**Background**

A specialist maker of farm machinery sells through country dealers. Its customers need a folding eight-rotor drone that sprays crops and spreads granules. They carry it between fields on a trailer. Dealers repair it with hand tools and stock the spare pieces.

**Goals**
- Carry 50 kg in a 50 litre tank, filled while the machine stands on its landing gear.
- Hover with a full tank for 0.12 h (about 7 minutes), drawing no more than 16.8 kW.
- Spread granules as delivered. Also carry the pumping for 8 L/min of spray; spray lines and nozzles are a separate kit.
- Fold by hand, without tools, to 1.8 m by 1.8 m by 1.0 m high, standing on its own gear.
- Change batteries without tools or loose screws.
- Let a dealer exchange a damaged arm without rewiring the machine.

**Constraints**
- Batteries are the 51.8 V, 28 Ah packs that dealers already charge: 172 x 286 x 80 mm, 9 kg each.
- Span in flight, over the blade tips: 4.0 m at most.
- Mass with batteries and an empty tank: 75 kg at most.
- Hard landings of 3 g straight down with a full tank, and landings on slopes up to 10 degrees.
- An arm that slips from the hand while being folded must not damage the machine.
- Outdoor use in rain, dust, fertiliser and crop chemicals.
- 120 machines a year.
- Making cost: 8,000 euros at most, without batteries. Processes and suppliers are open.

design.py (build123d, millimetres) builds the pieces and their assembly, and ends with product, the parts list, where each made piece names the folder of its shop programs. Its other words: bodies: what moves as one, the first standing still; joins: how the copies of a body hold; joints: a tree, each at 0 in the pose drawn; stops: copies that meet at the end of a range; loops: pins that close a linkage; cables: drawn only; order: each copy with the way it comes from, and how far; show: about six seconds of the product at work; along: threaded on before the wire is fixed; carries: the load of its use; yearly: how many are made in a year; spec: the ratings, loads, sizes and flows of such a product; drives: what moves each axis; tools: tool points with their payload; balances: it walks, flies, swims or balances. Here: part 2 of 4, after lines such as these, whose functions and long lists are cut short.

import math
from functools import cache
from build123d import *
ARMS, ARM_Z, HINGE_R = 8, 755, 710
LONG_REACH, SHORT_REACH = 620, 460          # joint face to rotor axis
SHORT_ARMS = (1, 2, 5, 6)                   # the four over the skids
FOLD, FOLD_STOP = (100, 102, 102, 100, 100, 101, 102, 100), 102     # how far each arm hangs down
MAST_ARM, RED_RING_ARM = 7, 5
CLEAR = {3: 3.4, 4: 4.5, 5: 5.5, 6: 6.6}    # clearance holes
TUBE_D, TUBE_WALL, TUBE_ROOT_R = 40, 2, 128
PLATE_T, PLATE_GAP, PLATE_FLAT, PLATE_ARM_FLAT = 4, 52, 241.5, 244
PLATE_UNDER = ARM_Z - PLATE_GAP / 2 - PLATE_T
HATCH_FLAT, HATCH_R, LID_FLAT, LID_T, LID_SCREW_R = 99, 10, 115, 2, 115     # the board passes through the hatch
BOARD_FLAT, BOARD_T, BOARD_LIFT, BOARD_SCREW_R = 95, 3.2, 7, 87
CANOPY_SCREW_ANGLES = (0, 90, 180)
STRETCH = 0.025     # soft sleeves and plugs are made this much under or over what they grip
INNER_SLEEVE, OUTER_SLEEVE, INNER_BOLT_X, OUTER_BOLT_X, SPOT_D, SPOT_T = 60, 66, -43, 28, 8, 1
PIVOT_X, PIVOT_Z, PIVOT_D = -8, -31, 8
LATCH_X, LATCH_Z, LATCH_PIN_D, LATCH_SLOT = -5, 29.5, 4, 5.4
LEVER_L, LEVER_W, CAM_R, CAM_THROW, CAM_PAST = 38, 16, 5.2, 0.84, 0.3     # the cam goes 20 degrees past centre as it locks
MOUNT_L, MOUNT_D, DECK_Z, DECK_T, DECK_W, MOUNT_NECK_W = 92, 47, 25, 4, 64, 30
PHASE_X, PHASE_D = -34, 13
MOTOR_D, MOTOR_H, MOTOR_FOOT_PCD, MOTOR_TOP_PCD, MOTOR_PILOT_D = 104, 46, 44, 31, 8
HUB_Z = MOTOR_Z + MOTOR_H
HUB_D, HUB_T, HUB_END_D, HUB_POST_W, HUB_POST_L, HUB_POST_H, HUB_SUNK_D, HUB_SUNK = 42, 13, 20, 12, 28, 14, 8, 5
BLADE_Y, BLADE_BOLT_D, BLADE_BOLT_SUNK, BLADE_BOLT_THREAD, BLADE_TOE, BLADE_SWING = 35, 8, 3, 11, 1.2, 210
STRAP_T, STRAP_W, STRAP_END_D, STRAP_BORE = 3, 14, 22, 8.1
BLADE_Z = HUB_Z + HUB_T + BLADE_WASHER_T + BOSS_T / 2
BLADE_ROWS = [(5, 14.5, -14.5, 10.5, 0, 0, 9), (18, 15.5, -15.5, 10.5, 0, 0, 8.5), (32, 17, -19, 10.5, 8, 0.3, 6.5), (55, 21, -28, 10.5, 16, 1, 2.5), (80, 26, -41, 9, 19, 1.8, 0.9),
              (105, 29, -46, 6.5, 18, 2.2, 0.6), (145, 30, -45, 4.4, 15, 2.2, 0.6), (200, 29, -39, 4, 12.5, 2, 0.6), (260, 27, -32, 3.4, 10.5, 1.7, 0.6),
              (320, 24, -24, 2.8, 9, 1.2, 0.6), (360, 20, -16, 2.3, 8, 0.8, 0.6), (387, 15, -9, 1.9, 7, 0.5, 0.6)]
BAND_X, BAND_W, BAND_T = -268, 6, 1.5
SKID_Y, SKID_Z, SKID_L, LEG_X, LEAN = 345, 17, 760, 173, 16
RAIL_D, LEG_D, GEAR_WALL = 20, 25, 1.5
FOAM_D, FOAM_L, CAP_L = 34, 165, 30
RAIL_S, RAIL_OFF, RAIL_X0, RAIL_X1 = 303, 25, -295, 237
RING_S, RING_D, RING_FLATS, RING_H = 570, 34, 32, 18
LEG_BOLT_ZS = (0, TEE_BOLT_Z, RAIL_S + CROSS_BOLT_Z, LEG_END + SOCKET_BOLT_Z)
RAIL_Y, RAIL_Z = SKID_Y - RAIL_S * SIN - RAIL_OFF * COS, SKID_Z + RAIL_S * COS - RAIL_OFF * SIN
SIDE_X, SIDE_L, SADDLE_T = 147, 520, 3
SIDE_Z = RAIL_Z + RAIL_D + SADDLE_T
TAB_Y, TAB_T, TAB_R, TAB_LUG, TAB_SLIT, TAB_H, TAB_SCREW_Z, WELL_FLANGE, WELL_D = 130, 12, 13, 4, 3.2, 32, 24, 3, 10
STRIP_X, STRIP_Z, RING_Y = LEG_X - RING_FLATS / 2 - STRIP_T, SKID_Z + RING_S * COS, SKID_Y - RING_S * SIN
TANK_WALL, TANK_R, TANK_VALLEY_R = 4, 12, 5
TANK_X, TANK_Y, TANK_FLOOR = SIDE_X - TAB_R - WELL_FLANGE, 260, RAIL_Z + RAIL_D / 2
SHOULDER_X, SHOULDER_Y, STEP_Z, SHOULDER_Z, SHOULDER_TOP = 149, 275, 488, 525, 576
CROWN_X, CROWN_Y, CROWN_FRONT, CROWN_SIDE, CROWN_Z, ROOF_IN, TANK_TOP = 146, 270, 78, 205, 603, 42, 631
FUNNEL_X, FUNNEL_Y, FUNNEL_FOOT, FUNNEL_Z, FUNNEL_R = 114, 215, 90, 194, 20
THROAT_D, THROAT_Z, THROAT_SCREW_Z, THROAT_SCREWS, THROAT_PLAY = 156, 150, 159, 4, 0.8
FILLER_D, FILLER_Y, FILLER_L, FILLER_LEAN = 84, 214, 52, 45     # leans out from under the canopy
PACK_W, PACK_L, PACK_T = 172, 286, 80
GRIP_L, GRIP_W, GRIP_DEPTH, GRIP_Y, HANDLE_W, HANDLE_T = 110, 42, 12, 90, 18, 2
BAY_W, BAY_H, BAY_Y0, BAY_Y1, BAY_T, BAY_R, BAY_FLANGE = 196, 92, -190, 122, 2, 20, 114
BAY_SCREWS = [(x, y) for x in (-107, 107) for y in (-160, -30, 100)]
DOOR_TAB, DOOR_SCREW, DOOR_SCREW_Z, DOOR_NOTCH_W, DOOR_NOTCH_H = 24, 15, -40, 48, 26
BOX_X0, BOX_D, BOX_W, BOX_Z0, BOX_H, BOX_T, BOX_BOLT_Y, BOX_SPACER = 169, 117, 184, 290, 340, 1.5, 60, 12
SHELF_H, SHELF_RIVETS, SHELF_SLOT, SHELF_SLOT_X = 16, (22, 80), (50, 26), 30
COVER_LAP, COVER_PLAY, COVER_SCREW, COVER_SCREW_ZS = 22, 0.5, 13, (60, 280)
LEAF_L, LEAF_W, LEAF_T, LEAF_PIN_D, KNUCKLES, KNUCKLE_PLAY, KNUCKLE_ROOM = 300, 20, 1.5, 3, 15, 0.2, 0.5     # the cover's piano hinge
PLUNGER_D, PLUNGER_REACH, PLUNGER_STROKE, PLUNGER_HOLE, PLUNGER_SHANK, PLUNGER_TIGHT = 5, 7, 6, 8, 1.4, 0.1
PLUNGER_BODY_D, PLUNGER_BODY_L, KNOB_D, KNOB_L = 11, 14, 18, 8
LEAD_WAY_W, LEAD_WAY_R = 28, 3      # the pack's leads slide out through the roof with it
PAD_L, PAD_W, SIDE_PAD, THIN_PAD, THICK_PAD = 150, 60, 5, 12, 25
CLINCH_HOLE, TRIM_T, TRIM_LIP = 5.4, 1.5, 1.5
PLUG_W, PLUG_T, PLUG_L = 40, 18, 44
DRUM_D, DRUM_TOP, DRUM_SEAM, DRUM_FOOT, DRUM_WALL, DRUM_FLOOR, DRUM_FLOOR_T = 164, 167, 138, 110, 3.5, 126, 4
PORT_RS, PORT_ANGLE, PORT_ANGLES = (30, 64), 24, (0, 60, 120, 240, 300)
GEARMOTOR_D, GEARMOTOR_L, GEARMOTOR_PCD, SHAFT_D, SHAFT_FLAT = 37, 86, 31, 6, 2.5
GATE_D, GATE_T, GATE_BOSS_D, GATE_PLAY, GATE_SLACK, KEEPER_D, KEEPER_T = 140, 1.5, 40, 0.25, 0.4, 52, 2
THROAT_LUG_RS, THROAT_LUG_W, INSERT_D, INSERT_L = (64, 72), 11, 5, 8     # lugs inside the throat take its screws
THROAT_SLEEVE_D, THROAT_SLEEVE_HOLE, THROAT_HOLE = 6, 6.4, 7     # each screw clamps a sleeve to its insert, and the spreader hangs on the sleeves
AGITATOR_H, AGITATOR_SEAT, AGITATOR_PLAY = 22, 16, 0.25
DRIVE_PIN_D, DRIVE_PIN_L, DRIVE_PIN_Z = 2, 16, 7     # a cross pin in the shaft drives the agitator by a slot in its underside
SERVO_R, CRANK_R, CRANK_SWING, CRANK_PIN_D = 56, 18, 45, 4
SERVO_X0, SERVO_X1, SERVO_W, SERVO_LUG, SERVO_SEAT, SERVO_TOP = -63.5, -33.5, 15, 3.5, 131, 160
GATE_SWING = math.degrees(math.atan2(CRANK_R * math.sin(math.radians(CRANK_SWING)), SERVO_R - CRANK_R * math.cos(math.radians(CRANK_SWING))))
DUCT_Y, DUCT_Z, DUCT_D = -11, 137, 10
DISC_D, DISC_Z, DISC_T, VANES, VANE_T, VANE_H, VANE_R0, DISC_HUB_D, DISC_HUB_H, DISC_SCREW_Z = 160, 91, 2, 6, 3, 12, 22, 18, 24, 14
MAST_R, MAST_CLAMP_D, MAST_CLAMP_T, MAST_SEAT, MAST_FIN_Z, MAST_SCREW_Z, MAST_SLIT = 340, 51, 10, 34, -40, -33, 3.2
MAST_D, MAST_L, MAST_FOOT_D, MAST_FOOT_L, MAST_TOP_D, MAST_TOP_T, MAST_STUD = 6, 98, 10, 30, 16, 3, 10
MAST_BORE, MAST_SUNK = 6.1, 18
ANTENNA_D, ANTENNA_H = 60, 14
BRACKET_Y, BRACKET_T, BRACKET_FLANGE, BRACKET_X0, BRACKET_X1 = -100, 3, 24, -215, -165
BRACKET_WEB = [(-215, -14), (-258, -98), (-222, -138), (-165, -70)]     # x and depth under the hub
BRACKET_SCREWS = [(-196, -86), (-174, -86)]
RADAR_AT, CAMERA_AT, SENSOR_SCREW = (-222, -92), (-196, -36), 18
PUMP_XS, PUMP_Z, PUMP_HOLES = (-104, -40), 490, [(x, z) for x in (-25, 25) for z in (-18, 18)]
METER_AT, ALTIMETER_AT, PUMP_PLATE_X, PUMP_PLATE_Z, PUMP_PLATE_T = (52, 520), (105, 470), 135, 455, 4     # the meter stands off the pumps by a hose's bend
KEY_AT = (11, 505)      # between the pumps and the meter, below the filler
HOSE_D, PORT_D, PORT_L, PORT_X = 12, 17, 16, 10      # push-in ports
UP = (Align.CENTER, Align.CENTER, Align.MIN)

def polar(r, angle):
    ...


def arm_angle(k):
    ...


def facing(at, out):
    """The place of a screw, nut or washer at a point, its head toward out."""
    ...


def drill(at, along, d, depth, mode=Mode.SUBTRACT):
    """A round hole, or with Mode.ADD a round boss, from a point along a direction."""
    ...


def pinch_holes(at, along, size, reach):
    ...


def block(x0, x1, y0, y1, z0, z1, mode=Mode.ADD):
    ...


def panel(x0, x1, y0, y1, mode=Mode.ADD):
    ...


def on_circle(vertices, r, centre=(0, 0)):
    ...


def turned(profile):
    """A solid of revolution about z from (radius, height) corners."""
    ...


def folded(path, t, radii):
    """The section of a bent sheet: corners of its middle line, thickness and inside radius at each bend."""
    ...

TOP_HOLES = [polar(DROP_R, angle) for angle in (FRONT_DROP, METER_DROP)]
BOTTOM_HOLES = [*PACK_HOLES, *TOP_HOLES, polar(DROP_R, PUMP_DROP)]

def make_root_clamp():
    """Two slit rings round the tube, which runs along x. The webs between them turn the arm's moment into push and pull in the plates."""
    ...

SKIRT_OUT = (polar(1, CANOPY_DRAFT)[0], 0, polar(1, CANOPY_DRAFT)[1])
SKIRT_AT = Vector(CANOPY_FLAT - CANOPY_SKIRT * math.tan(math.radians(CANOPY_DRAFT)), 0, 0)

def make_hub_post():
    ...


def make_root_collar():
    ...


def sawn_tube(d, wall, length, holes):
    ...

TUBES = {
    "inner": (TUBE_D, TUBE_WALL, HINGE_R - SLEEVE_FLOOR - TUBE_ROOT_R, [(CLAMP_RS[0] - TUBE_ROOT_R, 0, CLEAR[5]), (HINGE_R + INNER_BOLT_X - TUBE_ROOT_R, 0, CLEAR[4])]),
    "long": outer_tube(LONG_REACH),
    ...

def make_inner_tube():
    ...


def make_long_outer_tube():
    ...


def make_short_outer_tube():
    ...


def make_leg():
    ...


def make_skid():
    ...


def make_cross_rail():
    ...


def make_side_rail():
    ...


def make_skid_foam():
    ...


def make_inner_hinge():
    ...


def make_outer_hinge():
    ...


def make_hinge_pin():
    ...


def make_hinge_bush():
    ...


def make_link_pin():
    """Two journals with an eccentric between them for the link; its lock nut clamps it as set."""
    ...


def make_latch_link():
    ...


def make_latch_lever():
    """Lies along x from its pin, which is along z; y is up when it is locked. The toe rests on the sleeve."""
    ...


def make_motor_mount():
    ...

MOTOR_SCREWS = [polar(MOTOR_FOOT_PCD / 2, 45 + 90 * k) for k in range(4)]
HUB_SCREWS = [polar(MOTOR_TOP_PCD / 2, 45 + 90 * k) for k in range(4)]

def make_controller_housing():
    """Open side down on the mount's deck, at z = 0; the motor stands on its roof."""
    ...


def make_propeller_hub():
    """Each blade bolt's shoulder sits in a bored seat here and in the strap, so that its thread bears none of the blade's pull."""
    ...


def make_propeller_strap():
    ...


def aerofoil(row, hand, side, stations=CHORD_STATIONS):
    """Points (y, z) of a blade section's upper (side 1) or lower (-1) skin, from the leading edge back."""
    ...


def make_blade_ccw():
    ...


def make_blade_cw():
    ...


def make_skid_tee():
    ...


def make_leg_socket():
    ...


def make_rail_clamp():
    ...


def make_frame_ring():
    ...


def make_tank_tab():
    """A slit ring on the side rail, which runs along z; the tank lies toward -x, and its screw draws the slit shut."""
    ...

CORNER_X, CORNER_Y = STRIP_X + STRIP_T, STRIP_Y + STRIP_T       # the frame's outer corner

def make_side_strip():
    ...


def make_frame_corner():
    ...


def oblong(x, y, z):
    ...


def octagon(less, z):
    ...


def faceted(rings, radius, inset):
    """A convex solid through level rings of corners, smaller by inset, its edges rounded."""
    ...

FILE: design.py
def creases(solid):
    """The edges at which two faces meet at an angle."""
    normals = {}
    for face in solid.faces():
        for edge in face.edges():
            normals.setdefault(edge, []).append(face.normal_at(edge @ 0.5))
    return [edge for edge, pair in normals.items() if pair[0].get_angle(pair[-1]) > 5]


FILLER_OUT = Vector(0, *polar(1, 90 - FILLER_LEAN))
FILLER_AT = Vector(0, FILLER_Y, TANK_TOP) + FILLER_OUT * FILLER_L


def tank_form(inset, past=0):
    """The tank as a solid, smaller by inset; its two necks run on by past."""
    sunk, flare = 20, (SHOULDER_X - TANK_X) / (SHOULDER_Z - STEP_Z)
    fx, fy = [(top - FUNNEL_FOOT) / (TANK_FLOOR - FUNNEL_Z) for top in (FUNNEL_X, FUNNEL_Y)]
    with BuildPart() as form:
        add(faceted([oblong(TANK_X, TANK_Y, TANK_FLOOR), oblong(TANK_X, TANK_Y, SHOULDER_Z + sunk)], TANK_R, inset))
        add(faceted([oblong(TANK_X - sunk * flare, TANK_Y - sunk * flare, STEP_Z - sunk), oblong(SHOULDER_X, SHOULDER_Y, SHOULDER_Z),
                     oblong(SHOULDER_X, SHOULDER_Y, SHOULDER_TOP)], TANK_R - 2, inset))
        add(faceted([octagon(0, SHOULDER_Z + 10), octagon(0, CROWN_Z), octagon(ROOF_IN, TANK_TOP)], TANK_R, inset))
        add(faceted([oblong(FUNNEL_FOOT, FUNNEL_FOOT, FUNNEL_Z), oblong(FUNNEL_X + sunk * fx, FUNNEL_Y + sunk * fy, TANK_FLOOR + sunk),
                     oblong(FUNNEL_X + sunk * fx, FUNNEL_Y + sunk * fy, TANK_FLOOR + 3 * sunk)], FUNNEL_R, inset))
        drill((0, 0, THROAT_Z - past), (0, 0, 1), THROAT_D - 2 * inset, FUNNEL_Z + 2 * sunk - THROAT_Z + past, Mode.ADD)
        drill(FILLER_AT + FILLER_OUT * past, -FILLER_OUT, FILLER_D - 2 * inset, FILLER_L + 3 * sunk + past, Mode.ADD)
        fillet([e for e in creases(form.part) if e.center().Z > THROAT_Z + 2 * TANK_WALL and (e.center() - FILLER_AT).dot(FILLER_OUT) < -2 * TANK_WALL], TANK_VALLEY_R + inset)
    return form.part


WELL_NUTS = [(sx, sy * TAB_Y, SIDE_Z + TAB_SCREW_Z) for sx in (1, -1) for sy in (-1, 1)]
THROAT_ANGLES = [(k + 0.5) * 360 / THROAT_SCREWS for k in range(THROAT_SCREWS)]


def make_tank():
    with BuildPart() as tank:
        add(tank_form(0))
        add(tank_form(TANK_WALL, 1), mode=Mode.SUBTRACT)
        for sx, y, z in WELL_NUTS:
            drill((sx * (TANK_X + 1), y, z), (-sx, 0, 0), WELL_D, 2 * TANK_WALL)
        for angle in THROAT_ANGLES:
            drill((*polar(THROAT_D / 2 + 1, angle), THROAT_SCREW_Z), (*polar(-1, angle), 0), THROAT_HOLE, 2 * TANK_WALL)
    return tank.part


# ================================================================ Pack holders
BAY_SIDE, BAY_INSIDE = (BAY_W - BAY_T) / 2, BAY_W / 2 - BAY_T
BAY_BEND = ([(-BAY_FLANGE, -BAY_T / 2), (-BAY_SIDE, -BAY_T / 2), (-BAY_SIDE, BAY_T / 2 - BAY_H), (BAY_SIDE, BAY_T / 2 - BAY_H), (BAY_SIDE, -BAY_T / 2), (BAY_FLANGE, -BAY_T / 2)],
            BAY_T, [BAY_T, BAY_R, BAY_R, BAY_T])
DOOR_BEND = ([(BAY_T / 2 - BAY_INSIDE, DOOR_TAB), (BAY_T / 2 - BAY_INSIDE, BAY_T / 2), (BAY_INSIDE - BAY_T / 2, BAY_T / 2), (BAY_INSIDE - BAY_T / 2, DOOR_TAB)], BAY_T, [BAY_T] * 2)
DOOR_TOP, DOOR_KNEE, DOOR_FOOT, DOOR_HALF = -8, BAY_T + BAY_R - BAY_H, BAY_T + 0.5 - BAY_H, BAY_INSIDE - 2 * BAY_T - 1
BOX_SIDE, COVER_SIDE = (BOX_W - BOX_T) / 2, (BOX_W + BOX_T) / 2 + COVER_PLAY
KNUCKLE_R = LEAF_PIN_D / 2 + LEAF_T
KNUCKLE_X, KNUCKLE_Y = BOX_D + LEAF_T - KNUCKLE_R, KNUCKLE_R - LEAF_T - BOX_W / 2
LEAF_SCREW = KNUCKLE_X - BOX_D + COVER_SCREW
BOX_BEND = ([(KNUCKLE_X - KNUCKLE_R - KNUCKLE_ROOM, -BOX_SIDE), (BOX_T / 2, -BOX_SIDE), (BOX_T / 2, BOX_SIDE), (BOX_D - BOX_T - 2, BOX_SIDE)], BOX_T, [BOX_T] * 2)
COVER_BEND = ([(-BOX_T / 2, KNUCKLE_Y + KNUCKLE_R + KNUCKLE_ROOM), (-BOX_T / 2, COVER_SIDE), (-COVER_LAP, COVER_SIDE)], BOX_T, [BOX_T])
SHELF_BEND = ([(BOX_T - BOX_SIDE, 0), (BOX_T - BOX_SIDE, SHELF_H - BOX_T / 2), (BOX_SIDE - BOX_T, SHELF_H - BOX_T / 2), (BOX_SIDE - BOX_T, 0)], BOX_T, [BOX_T] * 2)
SHELF_X0, SHELF_X1, RIVET_Z, RIVET_HOLE = 2 * BOX_T + 0.5, BOX_D - 2 * BOX_T, 7, 4.2
SHELF_ZS = (0, BOX_H - SHELF_H)
BOX_BOLTS = [(y, z - BOX_Z0) for z in (SIDE_Z, STRIP_Z) for y in (-BOX_BOLT_Y, BOX_BOLT_Y)]


def make_pack_housing():
    """Hangs under the bottom plate, whose underside is z = 0."""
    with BuildPart() as bay:
        extrude(Plane.XZ.offset(-BAY_Y1) * folded(*BAY_BEND), BAY_Y1 - BAY_Y0, dir=(0, -1, 0))
        for x, y in BAY_SCREWS:
            drill((x, y, 0), (0, 0, -1), CLEAR[4], BAY_T)
        for y, d in ((BAY_Y0 + DOOR_SCREW, PLUNGER_HOLE), (BAY_Y1 - DOOR_SCREW, CLEAR[4])):
            drill((-BAY_W, y, DOOR_SCREW_Z), (1, 0, 0), d, 2 * BAY_W)
    return bay.part


def door_foot():
    with BuildSketch() as foot:
        panel(-DOOR_HALF, DOOR_HALF, DOOR_FOOT, DOOR_KNEE)
        fillet(foot.vertices().group_by(Axis.Y)[0], BAY_R - 4)
    return foot.sketch


def make_housing_door():
    with BuildPart() as door:
        extrude(Plane.XY.offset(DOOR_KNEE) * folded(*DOOR_BEND), DOOR_TOP - DOOR_KNEE, dir=(0, 0, 1))
        extrude(Plane.XZ * door_foot(), BAY_T, dir=(0, 1, 0))
        block(-DOOR_NOTCH_W / 2, DOOR_NOTCH_W / 2, 0, BAY_T, -DOOR_NOTCH_H, 0, Mode.SUBTRACT)
        drill((-BAY_W, DOOR_SCREW, DOOR_SCREW_Z), (1, 0, 0), CLINCH_HOLE, 2 * BAY_W)
    return door.part


def make_box_shell():
    with BuildPart() as shell:
        extrude(folded(*BOX_BEND), BOX_H, dir=(0, 0, 1))
        for y, z in BOX_BOLTS:
            drill((0, y, z), (1, 0, 0), CLEAR[5], BOX_T)
        for x, z, d in [*[(x, z + RIVET_Z, RIVET_HOLE) for x in SHELF_RIVETS for z in SHELF_ZS], *[(BOX_D - COVER_SCREW, z, CLINCH_HOLE) for z in COVER_SCREW_ZS]]:
            drill((x, -BOX_W, z), (0, 1, 0), d, 2 * BOX_W)
    return shell.part


def make_box_shelf():
    """The floor of the box, which its slot drains."""
    with BuildPart() as shelf:
        extrude(Plane.YZ.offset(SHELF_X0) * folded(*SHELF_BEND), SHELF_X1 - SHELF_X0, dir=(1, 0, 0))
        with BuildSketch():
            with Locations((SHELF_SLOT_X, 0)):
                SlotOverall(*SHELF_SLOT, rotation=90)
        extrude(amount=SHELF_H, mode=Mode.SUBTRACT)
        for x in SHELF_RIVETS:
            drill((x, -BOX_W, RIVET_Z), (0, 1, 0), RIVET_HOLE, 2 * BOX_W)
    return shelf.part


def lead_way(more=0):
    """The roof's slot about its middle, run on to the edge at the cover, and wider all round by more."""
    with BuildSketch() as opening:
        SlotOverall(*[size + 2 * more for size in SHELF_SLOT], rotation=90)
        panel(0, SHELF_X1 - SHELF_SLOT_X, -LEAD_WAY_W / 2 - more, LEAD_WAY_W / 2 + more)
        fillet([v for v in opening.vertices() if abs(abs(v.Y) - LEAD_WAY_W / 2 - more) < 1e-3 and v.X < SHELF_SLOT[1]], LEAD_WAY_R - more)
    return opening.sketch


def make_box_roof():
    with BuildPart() as roof:
        add(make_box_shelf())
        extrude(Pos(SHELF_SLOT_X, 0) * lead_way(), SHELF_H, mode=Mode.SUBTRACT)
    return roof.part


def make_box_cover():
    """Hinged along one edge; the flange on the other carries the plungers."""
    with BuildPart() as cover:
        extrude(folded(*COVER_BEND), BOX_H, dir=(0, 0, 1))
        for z in COVER_SCREW_ZS:
            drill((-COVER_SCREW, 0, z), (0, 1, 0), PLUNGER_HOLE, BOX_W)
            drill((0, KNUCKLE_Y + LEAF_SCREW, z), (-1, 0, 0), CLINCH_HOLE, BOX_T)
    return cover.part


def foam_pad(t, length=PAD_L):
    with BuildPart() as pad:
        with BuildSketch():
            RectangleRounded(length, PAD_W, 5)
        extrude(amount=t)
    return pad.part


def make_side_pad():
    return foam_pad(SIDE_PAD)


def make_thin_pad():
    return foam_pad(THIN_PAD)


def make_thick_pad():
    return foam_pad(THICK_PAD)


def make_roof_pad():
    return foam_pad(THIN_PAD, PAD_W)


# ================================================================ Spreader
def sector(r0, r1, middle, angle):
    with BuildSketch() as port:
        with BuildLine():
            arcs = [CenterArc((0, 0), r, middle - angle / 2, angle) for r in (r0, r1)]
            for end in (0, 1):
                Line(arcs[0] @ end, arcs[1] @ end)
        make_face()
        fillet(port.vertices(), 2)
    return port.sketch


GEARMOTOR_SCREWS = [polar(GEARMOTOR_PCD / 2, 45 + 90 * k) for k in range(4)]
SERVO_SCREWS = (SERVO_X0 - SERVO_LUG, SERVO_X1 + SERVO_LUG)
GATE_Z = DRUM_FLOOR - GATE_PLAY - GATE_T
KEEPER_TOP = GATE_Z - GATE_PLAY


def make_spreader_housing():
    r, seat, bore, floor = DRUM_D / 2, THROAT_D / 2 + THROAT_PLAY, THROAT_D / 2 - TANK_WALL, DRUM_FLOOR + DRUM_FLOOR_T
    with BuildPart() as drum:
        add(turned([(0, KEEPER_TOP), (GATE_BOSS_D / 2, KEEPER_TOP), (GATE_BOSS_D / 2, DRUM_FLOOR), (r - DRUM_WALL, DRUM_FLOOR), (r - DRUM_WALL, DRUM_FOOT), (r, DRUM_FOOT),
                    (r, DRUM_SEAM - 1), (r - 1, DRUM_SEAM), (r, DRUM_SEAM + 1), (r, DRUM_TOP), (seat + 1, DRUM_TOP), (seat, DRUM_TOP - 1),
                    (seat, THROAT_Z), (bore, THROAT_Z), (bore, THROAT_Z - 2), (r - DRUM_WALL, THROAT_Z - 6), (r - DRUM_WALL, floor), (0, floor)]))
        drill((0, 0, floor), (0, 0, 1), GEARMOTOR_D + 6, GEARMOTOR_L, Mode.ADD)
        block(DRUM_WALL - r, 0, DUCT_Y - DUCT_D + 1.5, SERVO_W / 2 - 3, floor, DUCT_Z + DUCT_D - 1.5)
        block(SERVO_X0 - 10, 0, -SERVO_W / 2 - 3, SERVO_W / 2 + 3, floor, SERVO_SEAT + 9)
        block(SERVO_X0 - 3, SERVO_X1 + 3, -SERVO_W / 2 - 3, SERVO_W / 2 + 3, floor, SERVO_TOP + 3.5)
        drill((0, 0, floor), (0, 0, 1), GEARMOTOR_D + 1, GEARMOTOR_L)
        drill((0, 0, floor), (0, 0, -1), 2 * SHAFT_D + 0.4, 2 * DRUM_FLOOR_T)
        block(SERVO_X0 - 0.4, SERVO_X1 + 0.4, -SERVO_W / 2 - 0.4, SERVO_W / 2 + 0.4, DRUM_FLOOR, SERVO_TOP + 1, Mode.SUBTRACT)
        block(SERVO_X0 - 7, SERVO_X1 + 7, -SERVO_W / 2 - 0.4, SERVO_W / 2 + 0.4, DRUM_FLOOR, SERVO_SEAT, Mode.SUBTRACT)
        drill((-r, DUCT_Y, DUCT_Z), (1, 0, 0), DUCT_D, r - 5)
        for x in SERVO_SCREWS:
            drill((x, 0, SERVO_SEAT), (0, 0, 1), 1.7, 7)
        for x, y in GEARMOTOR_SCREWS:
            drill((x, y, floor), (0, 0, -1), CLEAR[3], 2 * DRUM_FLOOR_T)
        for angle in PORT_ANGLES:
            extrude(Plane.XY.offset(DRUM_FLOOR) * sector(*PORT_RS, angle, PORT_ANGLE), DRUM_FLOOR_T, dir=(0, 0, 1), mode=Mode.SUBTRACT)
        for angle in THROAT_ANGLES:
            with BuildSketch(Plane.XZ.rotated((0, 0, angle))):
                Polygon((THROAT_LUG_RS[0], floor), (r - 2, floor), (r - 2, THROAT_Z - 2), (THROAT_LUG_RS[1], THROAT_Z - 2), (THROAT_LUG_RS[1], DRUM_TOP - 2), (THROAT_LUG_RS[1] - 2, DRUM_TOP), (THROAT_LUG_RS[0], DRUM_TOP), align=None)
            extrude(amount=THROAT_LUG_W / 2, both=True)
            for start, d, depth in ((THROAT_LUG_RS[0], INSERT_D, INSERT_L), (THROAT_LUG_RS[1], THROAT_SLEEVE_HOLE, r)):
                drill((*polar(start, angle), THROAT_SCREW_Z), (*polar(1, angle), 0), d, depth)
    return drum.part


def make_spreader_gate():
    with BuildPart() as gate:
        with BuildSketch():
            Circle(GATE_D / 2)
            Circle(GATE_BOSS_D / 2 + GATE_SLACK, mode=Mode.SUBTRACT)
            for angle in PORT_ANGLES:
                add(sector(*PORT_RS, angle - GATE_SWING, PORT_ANGLE), mode=Mode.SUBTRACT)
            add(sector(SERVO_R - 5.5, GATE_D, 180, 2 * GATE_SWING + 12), mode=Mode.SUBTRACT)
            SlotCenterPoint((-SERVO_R, 0), (CRANK_R + 1 - SERVO_R, 0), CRANK_PIN_D + GATE_SLACK, mode=Mode.SUBTRACT)
        extrude(amount=GATE_T)
    return gate.part


def make_gate_keeper():
    with BuildPart() as keeper:
        with BuildSketch():
            Circle(KEEPER_D / 2)
            Circle(SHAFT_D, mode=Mode.SUBTRACT)
            with Locations(*GEARMOTOR_SCREWS):
                Circle(CLEAR[3] / 2, mode=Mode.SUBTRACT)
        extrude(amount=KEEPER_T)
    return keeper.part


def make_spreader_disc():
    with BuildPart() as disc:
        Cylinder(DISC_D / 2, DISC_T, align=UP)
        with BuildSketch():
            with PolarLocations((VANE_R0 + DISC_D / 2 - 1) / 2, VANES, 30):
                SlotOverall(DISC_D / 2 - 1 - VANE_R0, VANE_T)
        extrude(amount=DISC_T + VANE_H)
        Cylinder(DISC_HUB_D / 2, DISC_HUB_H, align=UP)
        Hole(SHAFT_D / 2)
        drill((0, 0, DISC_SCREW_Z), (1, 0, 0), 4, DISC_HUB_D)
    return disc.part


def make_agitator():
    """A cone over the motor's pod, with three fingers that stir the throat"""
    skirt = GEARMOTOR_D / 2 + 4
    with BuildPart() as agitator:
        add(turned([(0, 2), (skirt, 2), (skirt, -6), (skirt + 2.5, -6), (skirt + 2.5, 4), (5, AGITATOR_H), (0, AGITATOR_H)]))
        with BuildSketch(Plane.XY.offset(2)):
            with PolarLocations(36, 3):
                SlotOverall(40, 5)
        extrude(amount=6)
        with BuildSketch(Plane.XY.offset(2)):
            Circle(SHAFT_D / 2 + AGITATOR_PLAY)
            panel(SHAFT_FLAT + AGITATOR_PLAY / 2, SHAFT_D, -SHAFT_D, SHAFT_D, Mode.SUBTRACT)
        extrude(amount=AGITATOR_SEAT - 2, mode=Mode.SUBTRACT)
        with BuildSketch():
            Rectangle(DRIVE_PIN_L + 4 * AGITATOR_PLAY, DRIVE_PIN_D + 2 * AGITATOR_PLAY)
        extrude(amount=DRIVE_PIN_Z + DRIVE_PIN_D, mode=Mode.SUBTRACT)
        Hole(CLEAR[3] / 2)
    return agitator.part


# ================================================================ Mast and radar bracket
MAST_FIN_W = 12
FOOT_PROFILE = [(0, -MAST_STUD), (1.9, -MAST_STUD), (2.5, 0.6 - MAST_STUD), (2.5, -2), (1.9, -2), (1.9, 0), (MAST_FOOT_D / 2, 0), (MAST_FOOT_D / 2, MAST_FOOT_L - 1),
                (MAST_FOOT_D / 2 - 1, MAST_FOOT_L), (MAST_BORE / 2, MAST_FOOT_L), (MAST_BORE / 2, MAST_FOOT_L - MAST_SUNK), (0, MAST_FOOT_L - MAST_SUNK)]


def make_mast_clamp():
    """The arm's tube runs along z; y is up."""
    with BuildPart() as clamp:
        with BuildSketch() as plan:
            Circle(MAST_CLAMP_D / 2)
            panel(-MAST_FIN_W / 2, MAST_FIN_W / 2, MAST_FIN_Z, MAST_SEAT)
            fillet([v for v in on_circle(plan.vertices(), MAST_CLAMP_D / 2) if abs(v.Y) > 1], 3.2)
            Circle(TUBE_D / 2, mode=Mode.SUBTRACT)
            panel(-MAST_SLIT / 2, MAST_SLIT / 2, MAST_FIN_Z, 0, Mode.SUBTRACT)
        extrude(amount=MAST_CLAMP_T / 2, both=True)
        drill((0, MAST_SEAT, 0), (0, -1, 0), 5, MAST_SEAT)
        pinch_holes((0, MAST_SCREW_Z, 0), (1, 0, 0), 3, MAST_FIN_W)
    return clamp.part


def make_mast_foot():
    """Its stud goes into the clamp with thread lock."""
    return turned(FOOT_PROFILE)


def make_antenna_mast():
    return sawn_tube(*TUBES["mast"])


BRACKET_BEND = ([(BRACKET_Y + BRACKET_FLANGE, -BRACKET_T / 2), (BRACKET_Y - BRACKET_T / 2, -BRACKET_T / 2), (BRACKET_Y - BRACKET_T / 2, BRACKET_WEB[0][1])], BRACKET_T, [BRACKET_T])
BRACKET_HOLES = [(x, z + s * pitch) for (x, z), pitch in ((RADAR_AT, SENSOR_SCREW), (CAMERA_AT, SENSOR_SCREW / 2)) for s in (-1, 1)]


def bracket_web():
    with BuildSketch() as web:
        Polygon(*BRACKET_WEB, (BRACKET_X1, BRACKET_WEB[0][1]), align=None)
        fillet([v for v in web.vertices() if v.Y < BRACKET_WEB[0][1] - 1], 5)
        with Locations(*BRACKET_HOLES):
            Circle(CLEAR[3] / 2, mode=Mode.SUBTRACT)
    return web.sketch


def make_radar_bracket():
    """Hangs under the bottom plate, whose underside is z = 0."""
    with BuildPart() as bracket:
        extrude(Plane.YZ.offset(BRACKET_X0) * folded(*BRACKET_BEND), BRACKET_X1 - BRACKET_X0, dir=(1, 0, 0))
        extrude(Plane.XZ.offset(-BRACKET_Y) * bracket_web(), BRACKET_T, dir=(0, -1, 0))
        for x, y in BRACKET_SCREWS:
            drill((x, y, 0), (0, 0, -1), CLEAR[4], BRACKET_T)
    return bracket.part


# ================================================================ Bought: standard parts
HEADS = {"ISO4762": {3: (5.5, 3), 4: (7, 4), 5: (8.5, 5), 6: (10, 6)}, "ISO7380": {3: (5.7, 1.65), 4: (7.6, 2.2), 5: (9.5, 2.75), 6: (10.5, 3.3)}, "TAPPING": {2.2: (4.2, 1.8)}}
NUTS = {4: (7, 3.2, 5), 5: (8, 4.7, 6.2), 6: (10, 5.2, 7)}


def with_socket(body, top, across, depth):
    with BuildPart() as part:
        add(body)
        with BuildSketch(Plane.XY.offset(top)):
            RegularPolygon(across / 2, 6, major_radius=False)
        extrude(amount=-depth, mode=Mode.SUBTRACT)
    return part.part


@cache
def screw(kind, d, length):
    (head, h), r = HEADS[kind][d], d / 2
    crown = [(head / 2, 0.9 * h), (head / 2 - 0.1 * h, h)] if kind == "ISO4762" else [(head / 2, 0.2 * h), (0.42 * head, 0.65 * h), (0.27 * head, h)]
    tip = 0.8 * d if kind == "TAPPING" else 0.12 * d
    body = turned([(0, -length), (r - min(tip, 0.8 * r), -length), (r, tip - length), (r, 0), (head / 2, 0), *crown, (0, h)])
    return with_socket(body, h, (0.8 if kind == "ISO4762" else 0.6) * d, 0.55 * h)

@cache
def lock_nut(d):
    flats, h, top = NUTS[d]
    with BuildPart() as nut:
        with BuildSketch():
            RegularPolygon(flats / 2, 6, major_radius=False)
        extrude(amount=h)
        Cylinder(0.47 * flats, top, align=UP)
        Hole(d / 2)
    return nut.part


@cache
def ring(bore, d, h):
    return turned([(bore / 2, 0), (d / 2, 0), (d / 2, h), (bore / 2, h)])


def spring_pin(d, length):
    return turned([(d / 4, 0), (0.45 * d, 0), (d / 2, 0.15 * d), (d / 2, length - 0.15 * d), (0.45 * d, length), (d / 4, length)])


def clinch_nut():
    return turned([(2, -0.9), (CLINCH_HOLE / 2, -0.9), (CLINCH_HOLE / 2, 0), (3.95, 0), (3.95, 2), (2, 2)])


def rivet():
    return turned([(0, -5.4), (2, -4.8), (3.5, -3), (2, -3), (2, 0), (3.5, 0), (2, 1.8), (0, 2.4)])


def set_screw():
    return with_socket(turned([(0, -6), (1.55, -6), (2, -5.5), (2, 0), (0, 0)]), 0, 2, 2.3)


BLADE_GRIP = HUB_POST_H + STRAP_T
BLADE_SHOULDER = BLADE_GRIP + BLADE_BOLT_SUNK


def blade_bolt():
    """ISO 7379 shoulder screw, 8 x 20, M6."""
    r, tip = BLADE_BOLT_D / 2 - 0.02, -BLADE_SHOULDER - BLADE_BOLT_THREAD
    return with_socket(turned([(0, tip), (2.4, tip), (3, tip + 0.6), (3, -BLADE_SHOULDER), (r, -BLADE_SHOULDER), (r, 0), (6.5, 0), (6.5, 5), (6, 5.5), (0, 5.5)]), 5.5, 4, 3)


def well_nut():
    return turned([(2.5, 0), (7, 0), (7, -WELL_FLANGE), (WELL_D / 2, -WELL_FLANGE), (WELL_D / 2, -16), (2.5, -16)])


def tube_saddle():
    with BuildPart() as saddle:
        Cylinder(8, SADDLE_T + 5)
        for s, along in ((-1, (1, 0, 0)), (1, (0, 1, 0))):
            drill(Vector(0, 0, s * (SADDLE_T + RAIL_D) / 2) - Vector(along) * 10, along, RAIL_D, 20)
        Hole(CLEAR[4] / 2)
    return saddle.part


def skid_cap():
    r, bore = FOAM_D / 2, RAIL_D / 2 * (1 - STRETCH)
    return turned([(bore, -CAP_L + 7), (r - 2, -CAP_L + 7), (r, -CAP_L + 9), (r, 4), (r - 3, 7), (0, 7), (0, 0), (bore, 0)])


def rail_plug():
    r = (RAIL_D / 2 - GEAR_WALL) * (1 + STRETCH)
    return turned([(0, 0), (r - 2, 0), (r - 2, -8), (r, -8), (r, 0), (RAIL_D / 2, 0), (RAIL_D / 2 - 1, 2), (0, 2)])


def grommet(hole, wall, flange=0):
    """Lines a hole from z = 0 upward; a flange lies on each face."""
    r, bore = hole / 2 * (1 + STRETCH), hole / 2 - 1.5
    lips = [(r + flange, -1), (r + flange, 0), (r, 0), (r, wall), (r + flange, wall), (r + flange, wall + 1)]
    return turned([(bore, -1), *lips, (bore, wall + 1)] if flange else [(bore, 0), (r, 0), (r, wall), (bore, wall)])


def tube_bush():
    """Keeps the leads off an arm tube's sawn end, which lies at z = 0."""
    r = (TUBE_D / 2 - TUBE_WALL) * (1 + STRETCH)
    return turned([(r - 2, -6), (r, -6), (r, 0), (TUBE_D / 2 - 0.3, 0), (TUBE_D / 2 - 0.3, 1.5), (r - 1, 1.5), (r - 2, 0.5)])


def door_trim():
    """Lines the notch of the far door."""
    w, low = DOOR_NOTCH_W / 2, -DOOR_NOTCH_H
    with BuildPart() as trim:
        block(-w - TRIM_LIP, w + TRIM_LIP, -1, BAY_T + 1, low - TRIM_LIP, DOOR_TOP)
        block(-2 * w, 2 * w, 0.1, BAY_T - 0.1, 2 * low, 0, Mode.SUBTRACT)
        block(-w, w, 0, BAY_T, low, DOOR_TOP)
        block(TRIM_T - w, w - TRIM_T, -BAY_T, 2 * BAY_T, low + TRIM_T, 0, Mode.SUBTRACT)
    return trim.part


def slot_grommet():
    """Lines the lead way in the box's roof."""
    with BuildPart() as liner:
        for z, h, more, mode in ((-1, 1, TRIM_LIP, Mode.ADD), (0, BOX_T, 0.2, Mode.ADD), (BOX_T, 1, TRIM_LIP, Mode.ADD), (-1, BOX_T + 2, -TRIM_T, Mode.SUBTRACT)):
            extrude(Plane.XY.offset(z) * lead_way(more), h, mode=mode)
    return liner.part


def plunger_body():
    """Clinched into a sheet whose outer face is z = 0. Its spring isn't drawn."""
    bore, shank, r = PLUNGER_D / 2 + 0.04, (PLUNGER_HOLE + PLUNGER_TIGHT) / 2, PLUNGER_BODY_D / 2
    return turned([(bore, -PLUNGER_SHANK), (shank, -PLUNGER_SHANK), (shank, 0), (r, 0), (r, PLUNGER_BODY_L), (bore, PLUNGER_BODY_L)])


def plunger_pin():
    """The pin with its knob, shot home. Pulled and given a quarter turn, it stays out."""
    r, knob, top = PLUNGER_D / 2, KNOB_D / 2, PLUNGER_BODY_L + KNOB_L
    return turned([(0, -PLUNGER_REACH), (r - 1, -PLUNGER_REACH), (r, 1 - PLUNGER_REACH), (r, PLUNGER_BODY_L), (PLUNGER_BODY_D / 2, PLUNGER_BODY_L),
                   (knob, PLUNGER_BODY_L + 2), (knob, top - 1), (knob - 1, top), (0, top)])


def piano_leaf(side):
    """One leaf of the piano hinge, along x from the pin on z, with its back toward side along y. The leaf of side 1 holds the pin."""
    pitch, foot = LEAF_L / KNUCKLES, (BOX_H - LEAF_L) / 2
    with BuildPart() as leaf:
        with BuildSketch(Plane.XY.offset(foot)):
            Circle(KNUCKLE_R)
            panel(0, LEAF_W, side * KNUCKLE_R, side * (KNUCKLE_R - LEAF_T))
        extrude(amount=LEAF_L)
        for k in range(side > 0, KNUCKLES, 2):
            z = foot + k * pitch - KNUCKLE_PLAY / 2
            block(-LEAF_W, KNUCKLE_R + KNUCKLE_PLAY, -LEAF_W, LEAF_W, z, z + pitch + KNUCKLE_PLAY, Mode.SUBTRACT)
        if side > 0:
            drill((0, 0, foot), (0, 0, 1), LEAF_PIN_D, LEAF_L, Mode.ADD)
        else:
            Hole(LEAF_PIN_D / 2 + 0.05)
        for z in COVER_SCREW_ZS:
            drill((LEAF_SCREW, 0, z), (0, side, 0), CLEAR[4], KNUCKLE_R)
    return leaf.part


def filler_cap():
    r = FILLER_D / 2 * (1 - STRETCH)
    with BuildPart() as cap:
        add(turned([(0, 0), (r, 0), (r, -16), (r + 4, -16), (r + 4, 2), (r + 2, 4), (0, 4)]))
        block(-30, 30, -4, 4, 4, 12)
    return cap.part


def rubber_band():
    """Round the tube and both folded blades, seen along the arm."""
    along, r = -BAND_X - BAND_W / 2, TUBE_D / 2
    a, b = next((a, b) for a, b in zip(BLADE_ROWS, BLADE_ROWS[1:]) if b[0] > along)
    row = [u + (v - u) * (along - a[0]) / (b[0] - a[0]) for u, v in zip(a, b)]
    rows = [row, *BLADE_ROWS[BLADE_ROWS.index(b):]]

    def skin(row, s, side=1):
        return [(y + s * (BLADE_Y - row[0] * math.tan(math.radians(BLADE_TOE))), z + BLADE_Z) for y, z in aerofoil(row, -1, side)]

    # It grips the blades' outer edges; between them it has the arch that it takes as it slips over the raised tips
    over = [skin(row, -1, -1)[0], skin(row, -1)[0], *[skin(each, -1)[1] for each in rows[:-1]], skin(rows[-1], -1)[2],
            *skin(rows[-1], 1)[2:-1], *[skin(each, 1)[-1] for each in rows[::-1]], skin(row, 1, -1)[-1]]
    touch = [polar(r, math.degrees(math.atan2(p[1], p[0]) + s * math.acos(r / math.hypot(*p)))) for p, s in ((over[0], 1), (over[-1], -1))]
    with BuildPart() as band:
        with BuildSketch(Plane.YZ):
            with BuildLine():
                Polyline(touch[0], *over, touch[1])
                ThreePointArc(touch[1], (0, -r), touch[0])
            inside = make_face()
            offset(amount=BAND_T)
            add(inside, mode=Mode.SUBTRACT)
        extrude(amount=BAND_W / 2, both=True)
    return band.part


# ================================================================ Bought
STATOR_D, STATOR_Z, STATOR_H, SLOTS, POLES, MOTOR_BEARING_ZS = 96, 11, 26, 36, 42, (2, 30)


def motor_stator():
    with BuildPart() as stator:
        add(turned([(14, 0), (42, 0), (42, 3.5), (27, 3.5), (27, 9), (18, 9), (18, 20), (31, 20), (31, STATOR_Z), (STATOR_D / 2, STATOR_Z), (STATOR_D / 2, STATOR_Z + STATOR_H),
                    (31, STATOR_Z + STATOR_H), (31, 26), (17, 26), (17, 38), (14, 38), (14, 30), (12, 30), (12, 10), (14, 10)]))
        with BuildSketch(Plane.XY.offset(STATOR_Z)):
            with PolarLocations(42.5, SLOTS):
                Rectangle(13, 3.8)
        extrude(amount=STATOR_H, mode=Mode.SUBTRACT)
        for x, y in MOTOR_SCREWS:
            drill((x, y, 0), (0, 0, 1), 4, 9)
        drill((PHASE_X, 0, 0), (0, 0, 1), PHASE_D, 3.5)
    return stator.part


def motor_winding():
    with BuildPart() as winding:
        with BuildSketch(Plane.XY.offset(STATOR_Z - 1)):
            with PolarLocations(41, SLOTS):
                Rectangle(9, 3.4)
        extrude(amount=STATOR_H + 2)
        for z in (STATOR_Z - 3, STATOR_Z + STATOR_H):
            with Locations((0, 0, z)):
                add(ring(71, 93, 3))
    return winding.part


def motor_bell():
    r = MOTOR_D / 2
    with BuildPart() as bell:
        add(turned([(0, 1), (5.99, 1), (5.99, 38), (8, 38), (8, 39), (21, 39), (21, 40.7), (r - 2, 40.7), (r - 2, 5), (r, 5), (r, 41), (r - 2, 43), (25, 43), (22, MOTOR_H),
                    (MOTOR_PILOT_D / 2 - 0.02, MOTOR_H), (MOTOR_PILOT_D / 2 - 0.02, MOTOR_H + 4), (0, MOTOR_H + 4)]))
        with BuildSketch(Plane.XY.offset(STATOR_Z)):
            with PolarLocations(r - 2.4, POLES):
                Rectangle(2, 5.8)
        extrude(amount=STATOR_H)
        with Locations((0, 0, 39.2)):
            with PolarLocations(r - 1, 14):
                Box(6, 15, 2.2, mode=Mode.SUBTRACT)
        for x, y in HUB_SCREWS:
            drill((x, y, MOTOR_H), (0, 0, -1), 4, 7)
    return bell.part


CONTROLLER_X0, CONTROLLER_X1 = -62, 18


def speed_controller():
    with BuildPart() as unit:
        block(CONTROLLER_X0, CONTROLLER_X1, -21, 21, 0, 3)
        block(CONTROLLER_X0 + 1, CONTROLLER_X1 - 1, -20, 20, 3, 8)
        for y in (-13, 0, 13):
            drill((-24, y, 12), (1, 0, 0), 10, 25, Mode.ADD)
        block(CONTROLLER_X1 - 8, CONTROLLER_X1, -10, 10, 3, 14)
    return unit.part


def arm_lamp():
    r = MOUNT_D / 2 - 1
    with BuildPart() as lamp:
        add(turned([(18, -6), (TUBE_D / 2 - 0.1, -6), (TUBE_D / 2 - 0.1, 0), (r, 0), (r, 6), (r - 4, 10), (0, 10), (0, 7), (18, 6)]))
        block(r - 3, r + 9, -7, 7, 0, 9)
    return lamp.part


def gearmotor_body():
    with BuildPart() as body:
        add(turned([(SHAFT_D / 2, -5), (SHAFT_D, -5), (SHAFT_D, 0), (GEARMOTOR_D / 2, 0), (GEARMOTOR_D / 2, 24), (17.5, 24), (17.5, GEARMOTOR_L), (SHAFT_D / 2, GEARMOTOR_L)]))
        for x, y in GEARMOTOR_SCREWS:
            drill((x, y, 0), (0, 0, 1), 3, 7)
    return body.part


def gearmotor_shaft():
    foot, top = DISC_Z + 2 - DRUM_FLOOR - DRUM_FLOOR_T, GEARMOTOR_L + AGITATOR_SEAT
    with BuildPart() as shaft:
        drill((0, 0, foot), (0, 0, 1), SHAFT_D - 0.04, top - foot, Mode.ADD)
        for z0, z1 in ((foot, foot + DISC_HUB_H), (GEARMOTOR_L + 1, top)):
            block(SHAFT_FLAT, SHAFT_D, -SHAFT_D, SHAFT_D, z0, z1, Mode.SUBTRACT)
        drill((0, 0, top), (0, 0, -1), 3, 8)
        drill((SHAFT_D, 0, GEARMOTOR_L + DRIVE_PIN_Z), (-1, 0, 0), DRIVE_PIN_D, 2 * SHAFT_D)
    return shaft.part


def servo_case():
    with BuildPart() as case:
        block(SERVO_X0, SERVO_X1, -SERVO_W / 2, SERVO_W / 2, DRUM_FLOOR + 1, SERVO_TOP)
        block(SERVO_X0 - 6.5, SERVO_X1 + 6.5, -SERVO_W / 2, SERVO_W / 2, SERVO_SEAT - 2, SERVO_SEAT)
        for x in SERVO_SCREWS:
            drill((x, 0, SERVO_SEAT), (0, 0, -1), 2.5, 2)
        drill((-SERVO_R, 0, DRUM_FLOOR), (0, 0, 1), 6, 11)
    return case.part


SPLINE_D, SPLINE_Z, HORN_Z = 5.9, GATE_Z - 4, GATE_Z - 6      # 25-tooth servo spline


def servo_output():
    return turned([(1.5, SPLINE_Z), (SPLINE_D / 2, SPLINE_Z), (SPLINE_D / 2, DRUM_FLOOR + 11), (0, DRUM_FLOOR + 11), (0, SPLINE_Z + 6), (1.5, SPLINE_Z + 6)])


def servo_crank():
    with BuildPart() as crank:
        with BuildSketch(Plane.XY.offset(HORN_Z)):
            SlotCenterPoint((CRANK_R / 2, 0), (0, 0), 9)
        extrude(amount=5)
        drill((0, 0, HORN_Z), (0, 0, 1), CLEAR[3], 5)
        drill((0, 0, SPLINE_Z), (0, 0, 1), SPLINE_D, 5)
        drill((CRANK_R, 0, HORN_Z), (0, 0, 1), CRANK_PIN_D, GATE_Z + GATE_T - HORN_Z, Mode.ADD)
    return crank.part


PUMP_AXIS_Y = 25


def push_in_port(at, out):
    drill(at, out, PORT_D, PORT_L, Mode.ADD)
    drill(at, out, HOSE_D, PORT_L)


def port_plug():
    return turned([(0, 2 - PORT_L), (HOSE_D / 2, 2 - PORT_L), (HOSE_D / 2, 0), (PORT_D / 2, 0), (PORT_D / 2, 3), (0, 3)])


def hose_branch():
    """A push-in Y: its stem goes up into a port at z = 0, and two hoses come in from below."""
    with BuildPart() as branch:
        with BuildSketch():
            SlotCenterToCenter(2 * PORT_X, PORT_D + 1)
        extrude(amount=-12)
        drill((0, 0, 0), (0, 0, 1), HOSE_D, PORT_L - 2, Mode.ADD)
        for x in (-PORT_X, PORT_X):
            push_in_port((x, 0, -12), (0, 0, -1))
            drill((x, 0, -12), (0, 0, 1), 8, 9)
        drill((-PORT_X, 0, -6), (1, 0, 0), 7, 2 * PORT_X)
        drill((0, 0, -6), (0, 0, 1), 8, 2 * PORT_L)
    return branch.part


def pump_body():
    with BuildPart() as pump:
        block(-30, 30, 0, 3, -24, 24)
        block(-19, 19, 3, 46, -42, -10)
        block(-10, 10, 3, PUMP_AXIS_Y, -10, 20)
        drill((0, PUMP_AXIS_Y, -10), (0, 0, 1), 40, 32, Mode.ADD)
        drill((0, PUMP_AXIS_Y, 22), (0, 0, 1), 33, 22, Mode.ADD)
        drill((0, PUMP_AXIS_Y, 44), (0, 0, -1), 6, 50)
        for x in (-PORT_X, PORT_X):
            push_in_port((x, PUMP_AXIS_Y, -42), (0, 0, -1))
        for x, z in PUMP_HOLES:
            drill((x, 0, z), (0, 1, 0), CLEAR[4], 3)
    return pump.part


def pump_rotor():
    return turned([(0, -6), (2.98, -6), (2.98, 45), (17, 45), (17, 23), (20, 23), (20, 46), (18, 48), (0, 48)])


# ================================================================ Bought
def module(length, width, height, ports=(), fan=0):
    """A cased unit standing on z = 0, with a socket (side, place) in its ends and perhaps a fan in its lid."""
    with BuildPart() as unit:
        with BuildSketch():
            RectangleRounded(length, width, 4)
        extrude(amount=height)
        chamfer(unit.edges().group_by(Axis.Z)[-1], 1)
        for s, y in ports:
            block(s * length / 2, s * (length / 2 - 4), y - 4, y + 4, height / 2 - 2.5, height / 2 + 2.5, Mode.SUBTRACT)
        if fan:
            drill((0, 0, height), (0, 0, -1), fan, 5)
            drill((0, 0, height), (0, 0, -1), fan / 2.5, 5, Mode.ADD)
    return unit.part


def battery_pack():
    """Its leads leave toward +y. Two pull-up strap handles lie flush in the case: one on the other end, one on a broad face."""
    with BuildPart() as pack:
        Box(PACK_W, PACK_L, PACK_T)
        fillet(pack.edges().filter_by(Axis.Y), 10)
        for face in (Plane((0, -PACK_L / 2, PACK_T / 2), (-1, 0, 0), (0, -1, 0)), Plane((0, GRIP_Y, -PACK_T / 2), (-1, 0, 0), (0, 0, -1))):
            with BuildSketch(face):
                panel(-GRIP_L / 2, GRIP_L / 2, 0, GRIP_W)
            extrude(amount=-GRIP_DEPTH, mode=Mode.SUBTRACT)
            with BuildSketch(face):
                panel(-GRIP_L / 2, GRIP_L / 2, GRIP_W - HANDLE_T - HANDLE_W, GRIP_W - HANDLE_T)
            extrude(amount=-HANDLE_T)
    return pack.part


def pack_plug():
    with BuildPart() as plug:
        with BuildSketch():
            SlotOverall(PLUG_W, PLUG_T)
        extrude(amount=PLUG_L / 2, both=True)
    return plug.part


SPREADER_PLUG_L, SPREADER_STEM = 22, 8


def spreader_plug():
    r = DUCT_D / 2 - 0.15
    return turned([(0, -SPREADER_STEM), (r, -SPREADER_STEM), (r, 0), (7.5, 0), (7.5, 12), (6, 13), (5, SPREADER_PLUG_L), (0, SPREADER_PLUG_L)])


def antenna():
    r = ANTENNA_D / 2
    socket = [(MAST_BORE / 2, 0), (MAST_BORE / 2, -10), (MAST_BORE / 2 + 1, -10), (MAST_TOP_D / 2, -MAST_TOP_T), (MAST_TOP_D / 2, 0)]
    return turned([(0, 0), *socket, (r - 3, 0), (r, 3), (r, ANTENNA_H - 6), (r - 3, ANTENNA_H - 2.5), (r - 12, ANTENNA_H), (0, ANTENNA_H)])


def side_sensor(thick, wide, high, pitch, lens=0):
    """Looks toward -x; two M3 holes in its side at y = 0."""
    with BuildPart() as sensor:
        block(-thick / 2, thick / 2, 0, wide, -high / 2, high / 2)
        fillet(sensor.edges().filter_by(Axis.Y), 3)
        if lens:
            drill((-thick / 2, wide / 2, 0), (-1, 0, 0), lens, 8, Mode.ADD)
        for s in (-1, 1):
            drill((0, 0, s * pitch), (0, 1, 0), 3, 7)
    return sensor.part


def eared_unit(half, depth, z0, z1, ports=False):
    """A unit on a flange with two screw holes, against y = 0."""
    with BuildPart() as unit:
        block(-SENSOR_SCREW - 6, SENSOR_SCREW + 6, 0, 3, -12, 8)
        block(-half, half, 0, depth, z0, z1)
        for s in (-1, 1):
            drill((s * SENSOR_SCREW, 0, 0), (0, 1, 0), CLEAR[4], 3)
        if ports:
            for z, s in ((z0, -1), (z1, 1)):
                push_in_port((0, PUMP_AXIS_Y, z), (0, 0, s))
            drill((0, PUMP_AXIS_Y, z0), (0, 0, 1), 8, z1 - z0)
    return unit.part


def key_switch():
    """Its lock faces away from the plate; the key is out."""
    with BuildPart() as switch:
        add(eared_unit(13, 26, -12, 8))
        drill((0, 26, -2), (0, 1, 0), 16, 5, Mode.ADD)
        block(-4, 4, 28, 31, -3, -1, Mode.SUBTRACT)
    return switch.part


# ================================================================ Places
X, Y, Z = Vector(1, 0, 0), Vector(0, 1, 0), Vector(0, 0, 1)
SIDES, EACH = (-1, 1), range(ARMS)
REACH = [SHORT_REACH if k in SHORT_ARMS else LONG_REACH for k in EACH]
HUB, UNDER = Pos(0, 0, ARM_Z), Pos(0, 0, PLATE_UNDER)
ARM = [HUB * Rot(0, 0, arm_angle(k)) for k in EACH]
KNEE = [a * Pos(HINGE_R, 0, 0) for a in ARM]
OUTER = [KNEE[k] * Pos(PIVOT_X, 0, PIVOT_Z) * Rot(0, FOLD[k], 0) * Pos(-PIVOT_X, 0, -PIVOT_Z) for k in EACH]
MOTOR = [OUTER[k] * Pos(REACH[k], 0, 0) for k in EACH]
GEAR = [Rot(0, 0, angle) * Pos(0, -SKID_Y, SKID_Z) * Rot(-LEAN, 0, 0) for angle in (0, 180)]    # near, far
LEGS = [g * Pos(s * LEG_X, 0, 0) for g in GEAR for s in SIDES]
ALONG_X = Rot(0, 90, 0)
UPRIGHT = Rot(90, 0, 0)
CORNERS = [Pos(sx * CORNER_X, sy * CORNER_Y, STRIP_Z) * Rot(0, 0, angle) for sx, sy, angle in ((1, 1, 0), (-1, 1, 90), (-1, -1, 180), (1, -1, 270))]
TABS = [Rot(0, 0, angle) * Pos(SIDE_X, y, SIDE_Z) * UPRIGHT for angle in (0, 180) for y in (-TAB_Y, TAB_Y)]
BOX = Pos(BOX_X0, 0, BOX_Z0)
DOORS = [UNDER * Pos(0, BAY_Y0, 0), UNDER * Pos(0, BAY_Y1, 0) * Rot(0, 0, 180)]
DOOR_SIDES = [[place * facing((s * BAY_W / 2, DOOR_SCREW, DOOR_SCREW_Z), s * X) for s in SIDES] for place in DOORS]
COVER_PIVOT = BOX * Pos(KNUCKLE_X, KNUCKLE_Y, 0)
LEAF_SCREWS = [COVER_PIVOT * facing(along * LEAF_SCREW + out * KNUCKLE_R + Z * z, out) for along, out in ((-X, -Y), (Y, X)) for z in COVER_SCREW_ZS]
PLUNGERS = DOOR_SIDES[0] + [BOX * facing((BOX_D - COVER_SCREW, COVER_SIDE + BOX_T / 2, z), Y) for z in COVER_SCREW_ZS]
MAST = ARM[MAST_ARM] * Pos(MAST_R, 0, 0)
PUMPS = [Pos(x, CORNER_Y, PUMP_Z) for x in PUMP_XS]
METER, ALTIMETER = [Pos(x, CORNER_Y, z) for x, z in (METER_AT, ALTIMETER_AT)]
KEY_SWITCH = Pos(KEY_AT[0], CORNER_Y, KEY_AT[1]) * ALONG_X
RADAR, CAMERA = [UNDER * Pos(x, BRACKET_Y, z) for x, z in (RADAR_AT, CAMERA_AT)]
LID = HUB * Pos(0, 0, PLATE_GAP / 2 + PLATE_T)
DECK = LID * Pos(0, 0, LID_T)
MODULE_R = 88
RADIO, CONVERTER, CAN_HUB, POWER_MODULE = [DECK * Rot(0, 0, 45 + 90 * k) * Pos(MODULE_R, 0, 0) * Rot(0, 0, 90) for k in range(4)]
BOARD = HUB * Pos(0, 0, BOARD_LIFT - PLATE_GAP / 2)
PACK_Y, PACK_X = BAY_Y0 + BAY_T + PACK_L / 2, BOX_T + THIN_PAD - 0.5 + PACK_T / 2
PACK_Z, PAD_X = SHELF_H + THICK_PAD - 0.25 + PACK_L / 2, 76
ROOF_SLOT = BOX * Pos(SHELF_SLOT_X, 0, BOX_H - BOX_T)
PLUGS = [Pos(0, BAY_Y1 + 8 + PLUG_L / 2, PLATE_UNDER - 22) * UPRIGHT, ROOF_SLOT * Pos(0, 0, 5 + PLUG_L / 2) * Rot(0, 0, 90)]
SKIRT_SCREWS = [HUB * Rot(0, 0, angle) * facing(SKIRT_AT, SKIRT_OUT) for angle in CANOPY_SCREW_ANGLES]
SLEEVES = [(KNEE[k], -1, INNER_SLEEVE, INNER_BOLT_X) for k in EACH] + [(OUTER[k], 1, OUTER_SLEEVE, OUTER_BOLT_X) for k in EACH]
GUARDS = [place * facing((0, 0, 0), side * X) for place, side, _, _ in SLEEVES]
PLATE_HOLES = [UNDER * Pos(*p) for p in BOTTOM_HOLES] + [HUB * Pos(*p, PLATE_GAP / 2) for p in TOP_HOLES]
RAIL_ENDS = [g * facing((x, RAIL_OFF, RAIL_S), s * X) for g in GEAR for x, s in ((RAIL_X0, -1), (RAIL_X1, 1))]
RAIL_ENDS += [facing((sx * SIDE_X, s * SIDE_L / 2, SIDE_Z), s * Y) for sx in SIDES for s in SIDES]
BLADE_SEATS = [MOTOR[k] * Pos(0, s * BLADE_Y, HUB_Z + HUB_T) for k in EACH for s in SIDES]
BLADES = [MOTOR[k] * Pos(0, s * BLADE_Y, BLADE_Z) * Rot(0, 0, 180 + s * BLADE_TOE) for k in EACH for s in SIDES]
GEAR_BOLTS = [[leg * facing((0, 0, z), -Y) for leg in LEGS] for z in LEG_BOLT_ZS]
RING_BOLTS = [leg * Pos(0, 0, RING_S) * facing((0, 0, 0), -s * X) for leg, s in zip(LEGS, SIDES * 2)]
SADDLES = [Pos(sx * SIDE_X, sy * RAIL_Y, (RAIL_Z + SIDE_Z) / 2) for sx in SIDES for sy in SIDES]
THROAT_OUTS = [(*polar(1, angle), 0) for angle in THROAT_ANGLES]
SPREADER_INLET = facing((-DRUM_D / 2, DUCT_Y, DUCT_Z), -X)
METER_HALF = 18
OPEN_PORTS = [*[place * facing((-PORT_X, PUMP_AXIS_Y, -42 - PORT_L), -Z) for place in PUMPS], METER * Pos(0, PUMP_AXIS_Y, METER_HALF + PORT_L)]
BRANCH = METER * Pos(0, PUMP_AXIS_Y, -METER_HALF - PORT_L)
FLIP = Rot(180, 0, 0)

if __name__ == "__main__":
    (root_clamp, hub_post, root_collar, inner_tube, long_tube, short_tube, inner_hinge, outer_hinge, hinge_pin, hinge_bush, latch_link, latch_lever) = (
        make_root_clamp(), make_hub_post(), make_root_collar(), make_inner_tube(), make_long_outer_tube(), make_short_outer_tube(), make_inner_hinge(), make_outer_hinge(),
        make_hinge_pin(), make_hinge_bush(), make_latch_link(), make_latch_lever())
    motor_mount, housing, propeller_hub, strap, blade_ccw, blade_cw = make_motor_mount(), make_controller_housing(), make_propeller_hub(), make_propeller_strap(), make_blade_ccw(), make_blade_cw()
    leg, skid, cross_rail, side_rail, skid_foam, tee, socket = make_leg(), make_skid(), make_cross_rail(), make_side_rail(), make_skid_foam(), make_skid_tee(), make_leg_socket()
    rail_clamp, frame_ring, tab, strip, corner = make_rail_clamp(), make_frame_ring(), make_tank_tab(), make_side_strip(), make_frame_corner()
    door, shelf, side_pad, thin_pad, thick_pad = make_housing_door(), make_box_shelf(), make_side_pad(), make_thin_pad(), make_thick_pad()
    stator, winding, bell, controller, lamp, band, shoulder_bolt = motor_stator(), motor_winding(), motor_bell(), speed_controller(), arm_lamp(), rubber_band(), blade_bolt()
    link_pin, lever_pin, clinch, box_rivet, well, saddle, cap = make_link_pin(), spring_pin(LATCH_PIN_D, LEVER_W), clinch_nut(), rivet(), well_nut(), tube_saddle(), skid_cap()
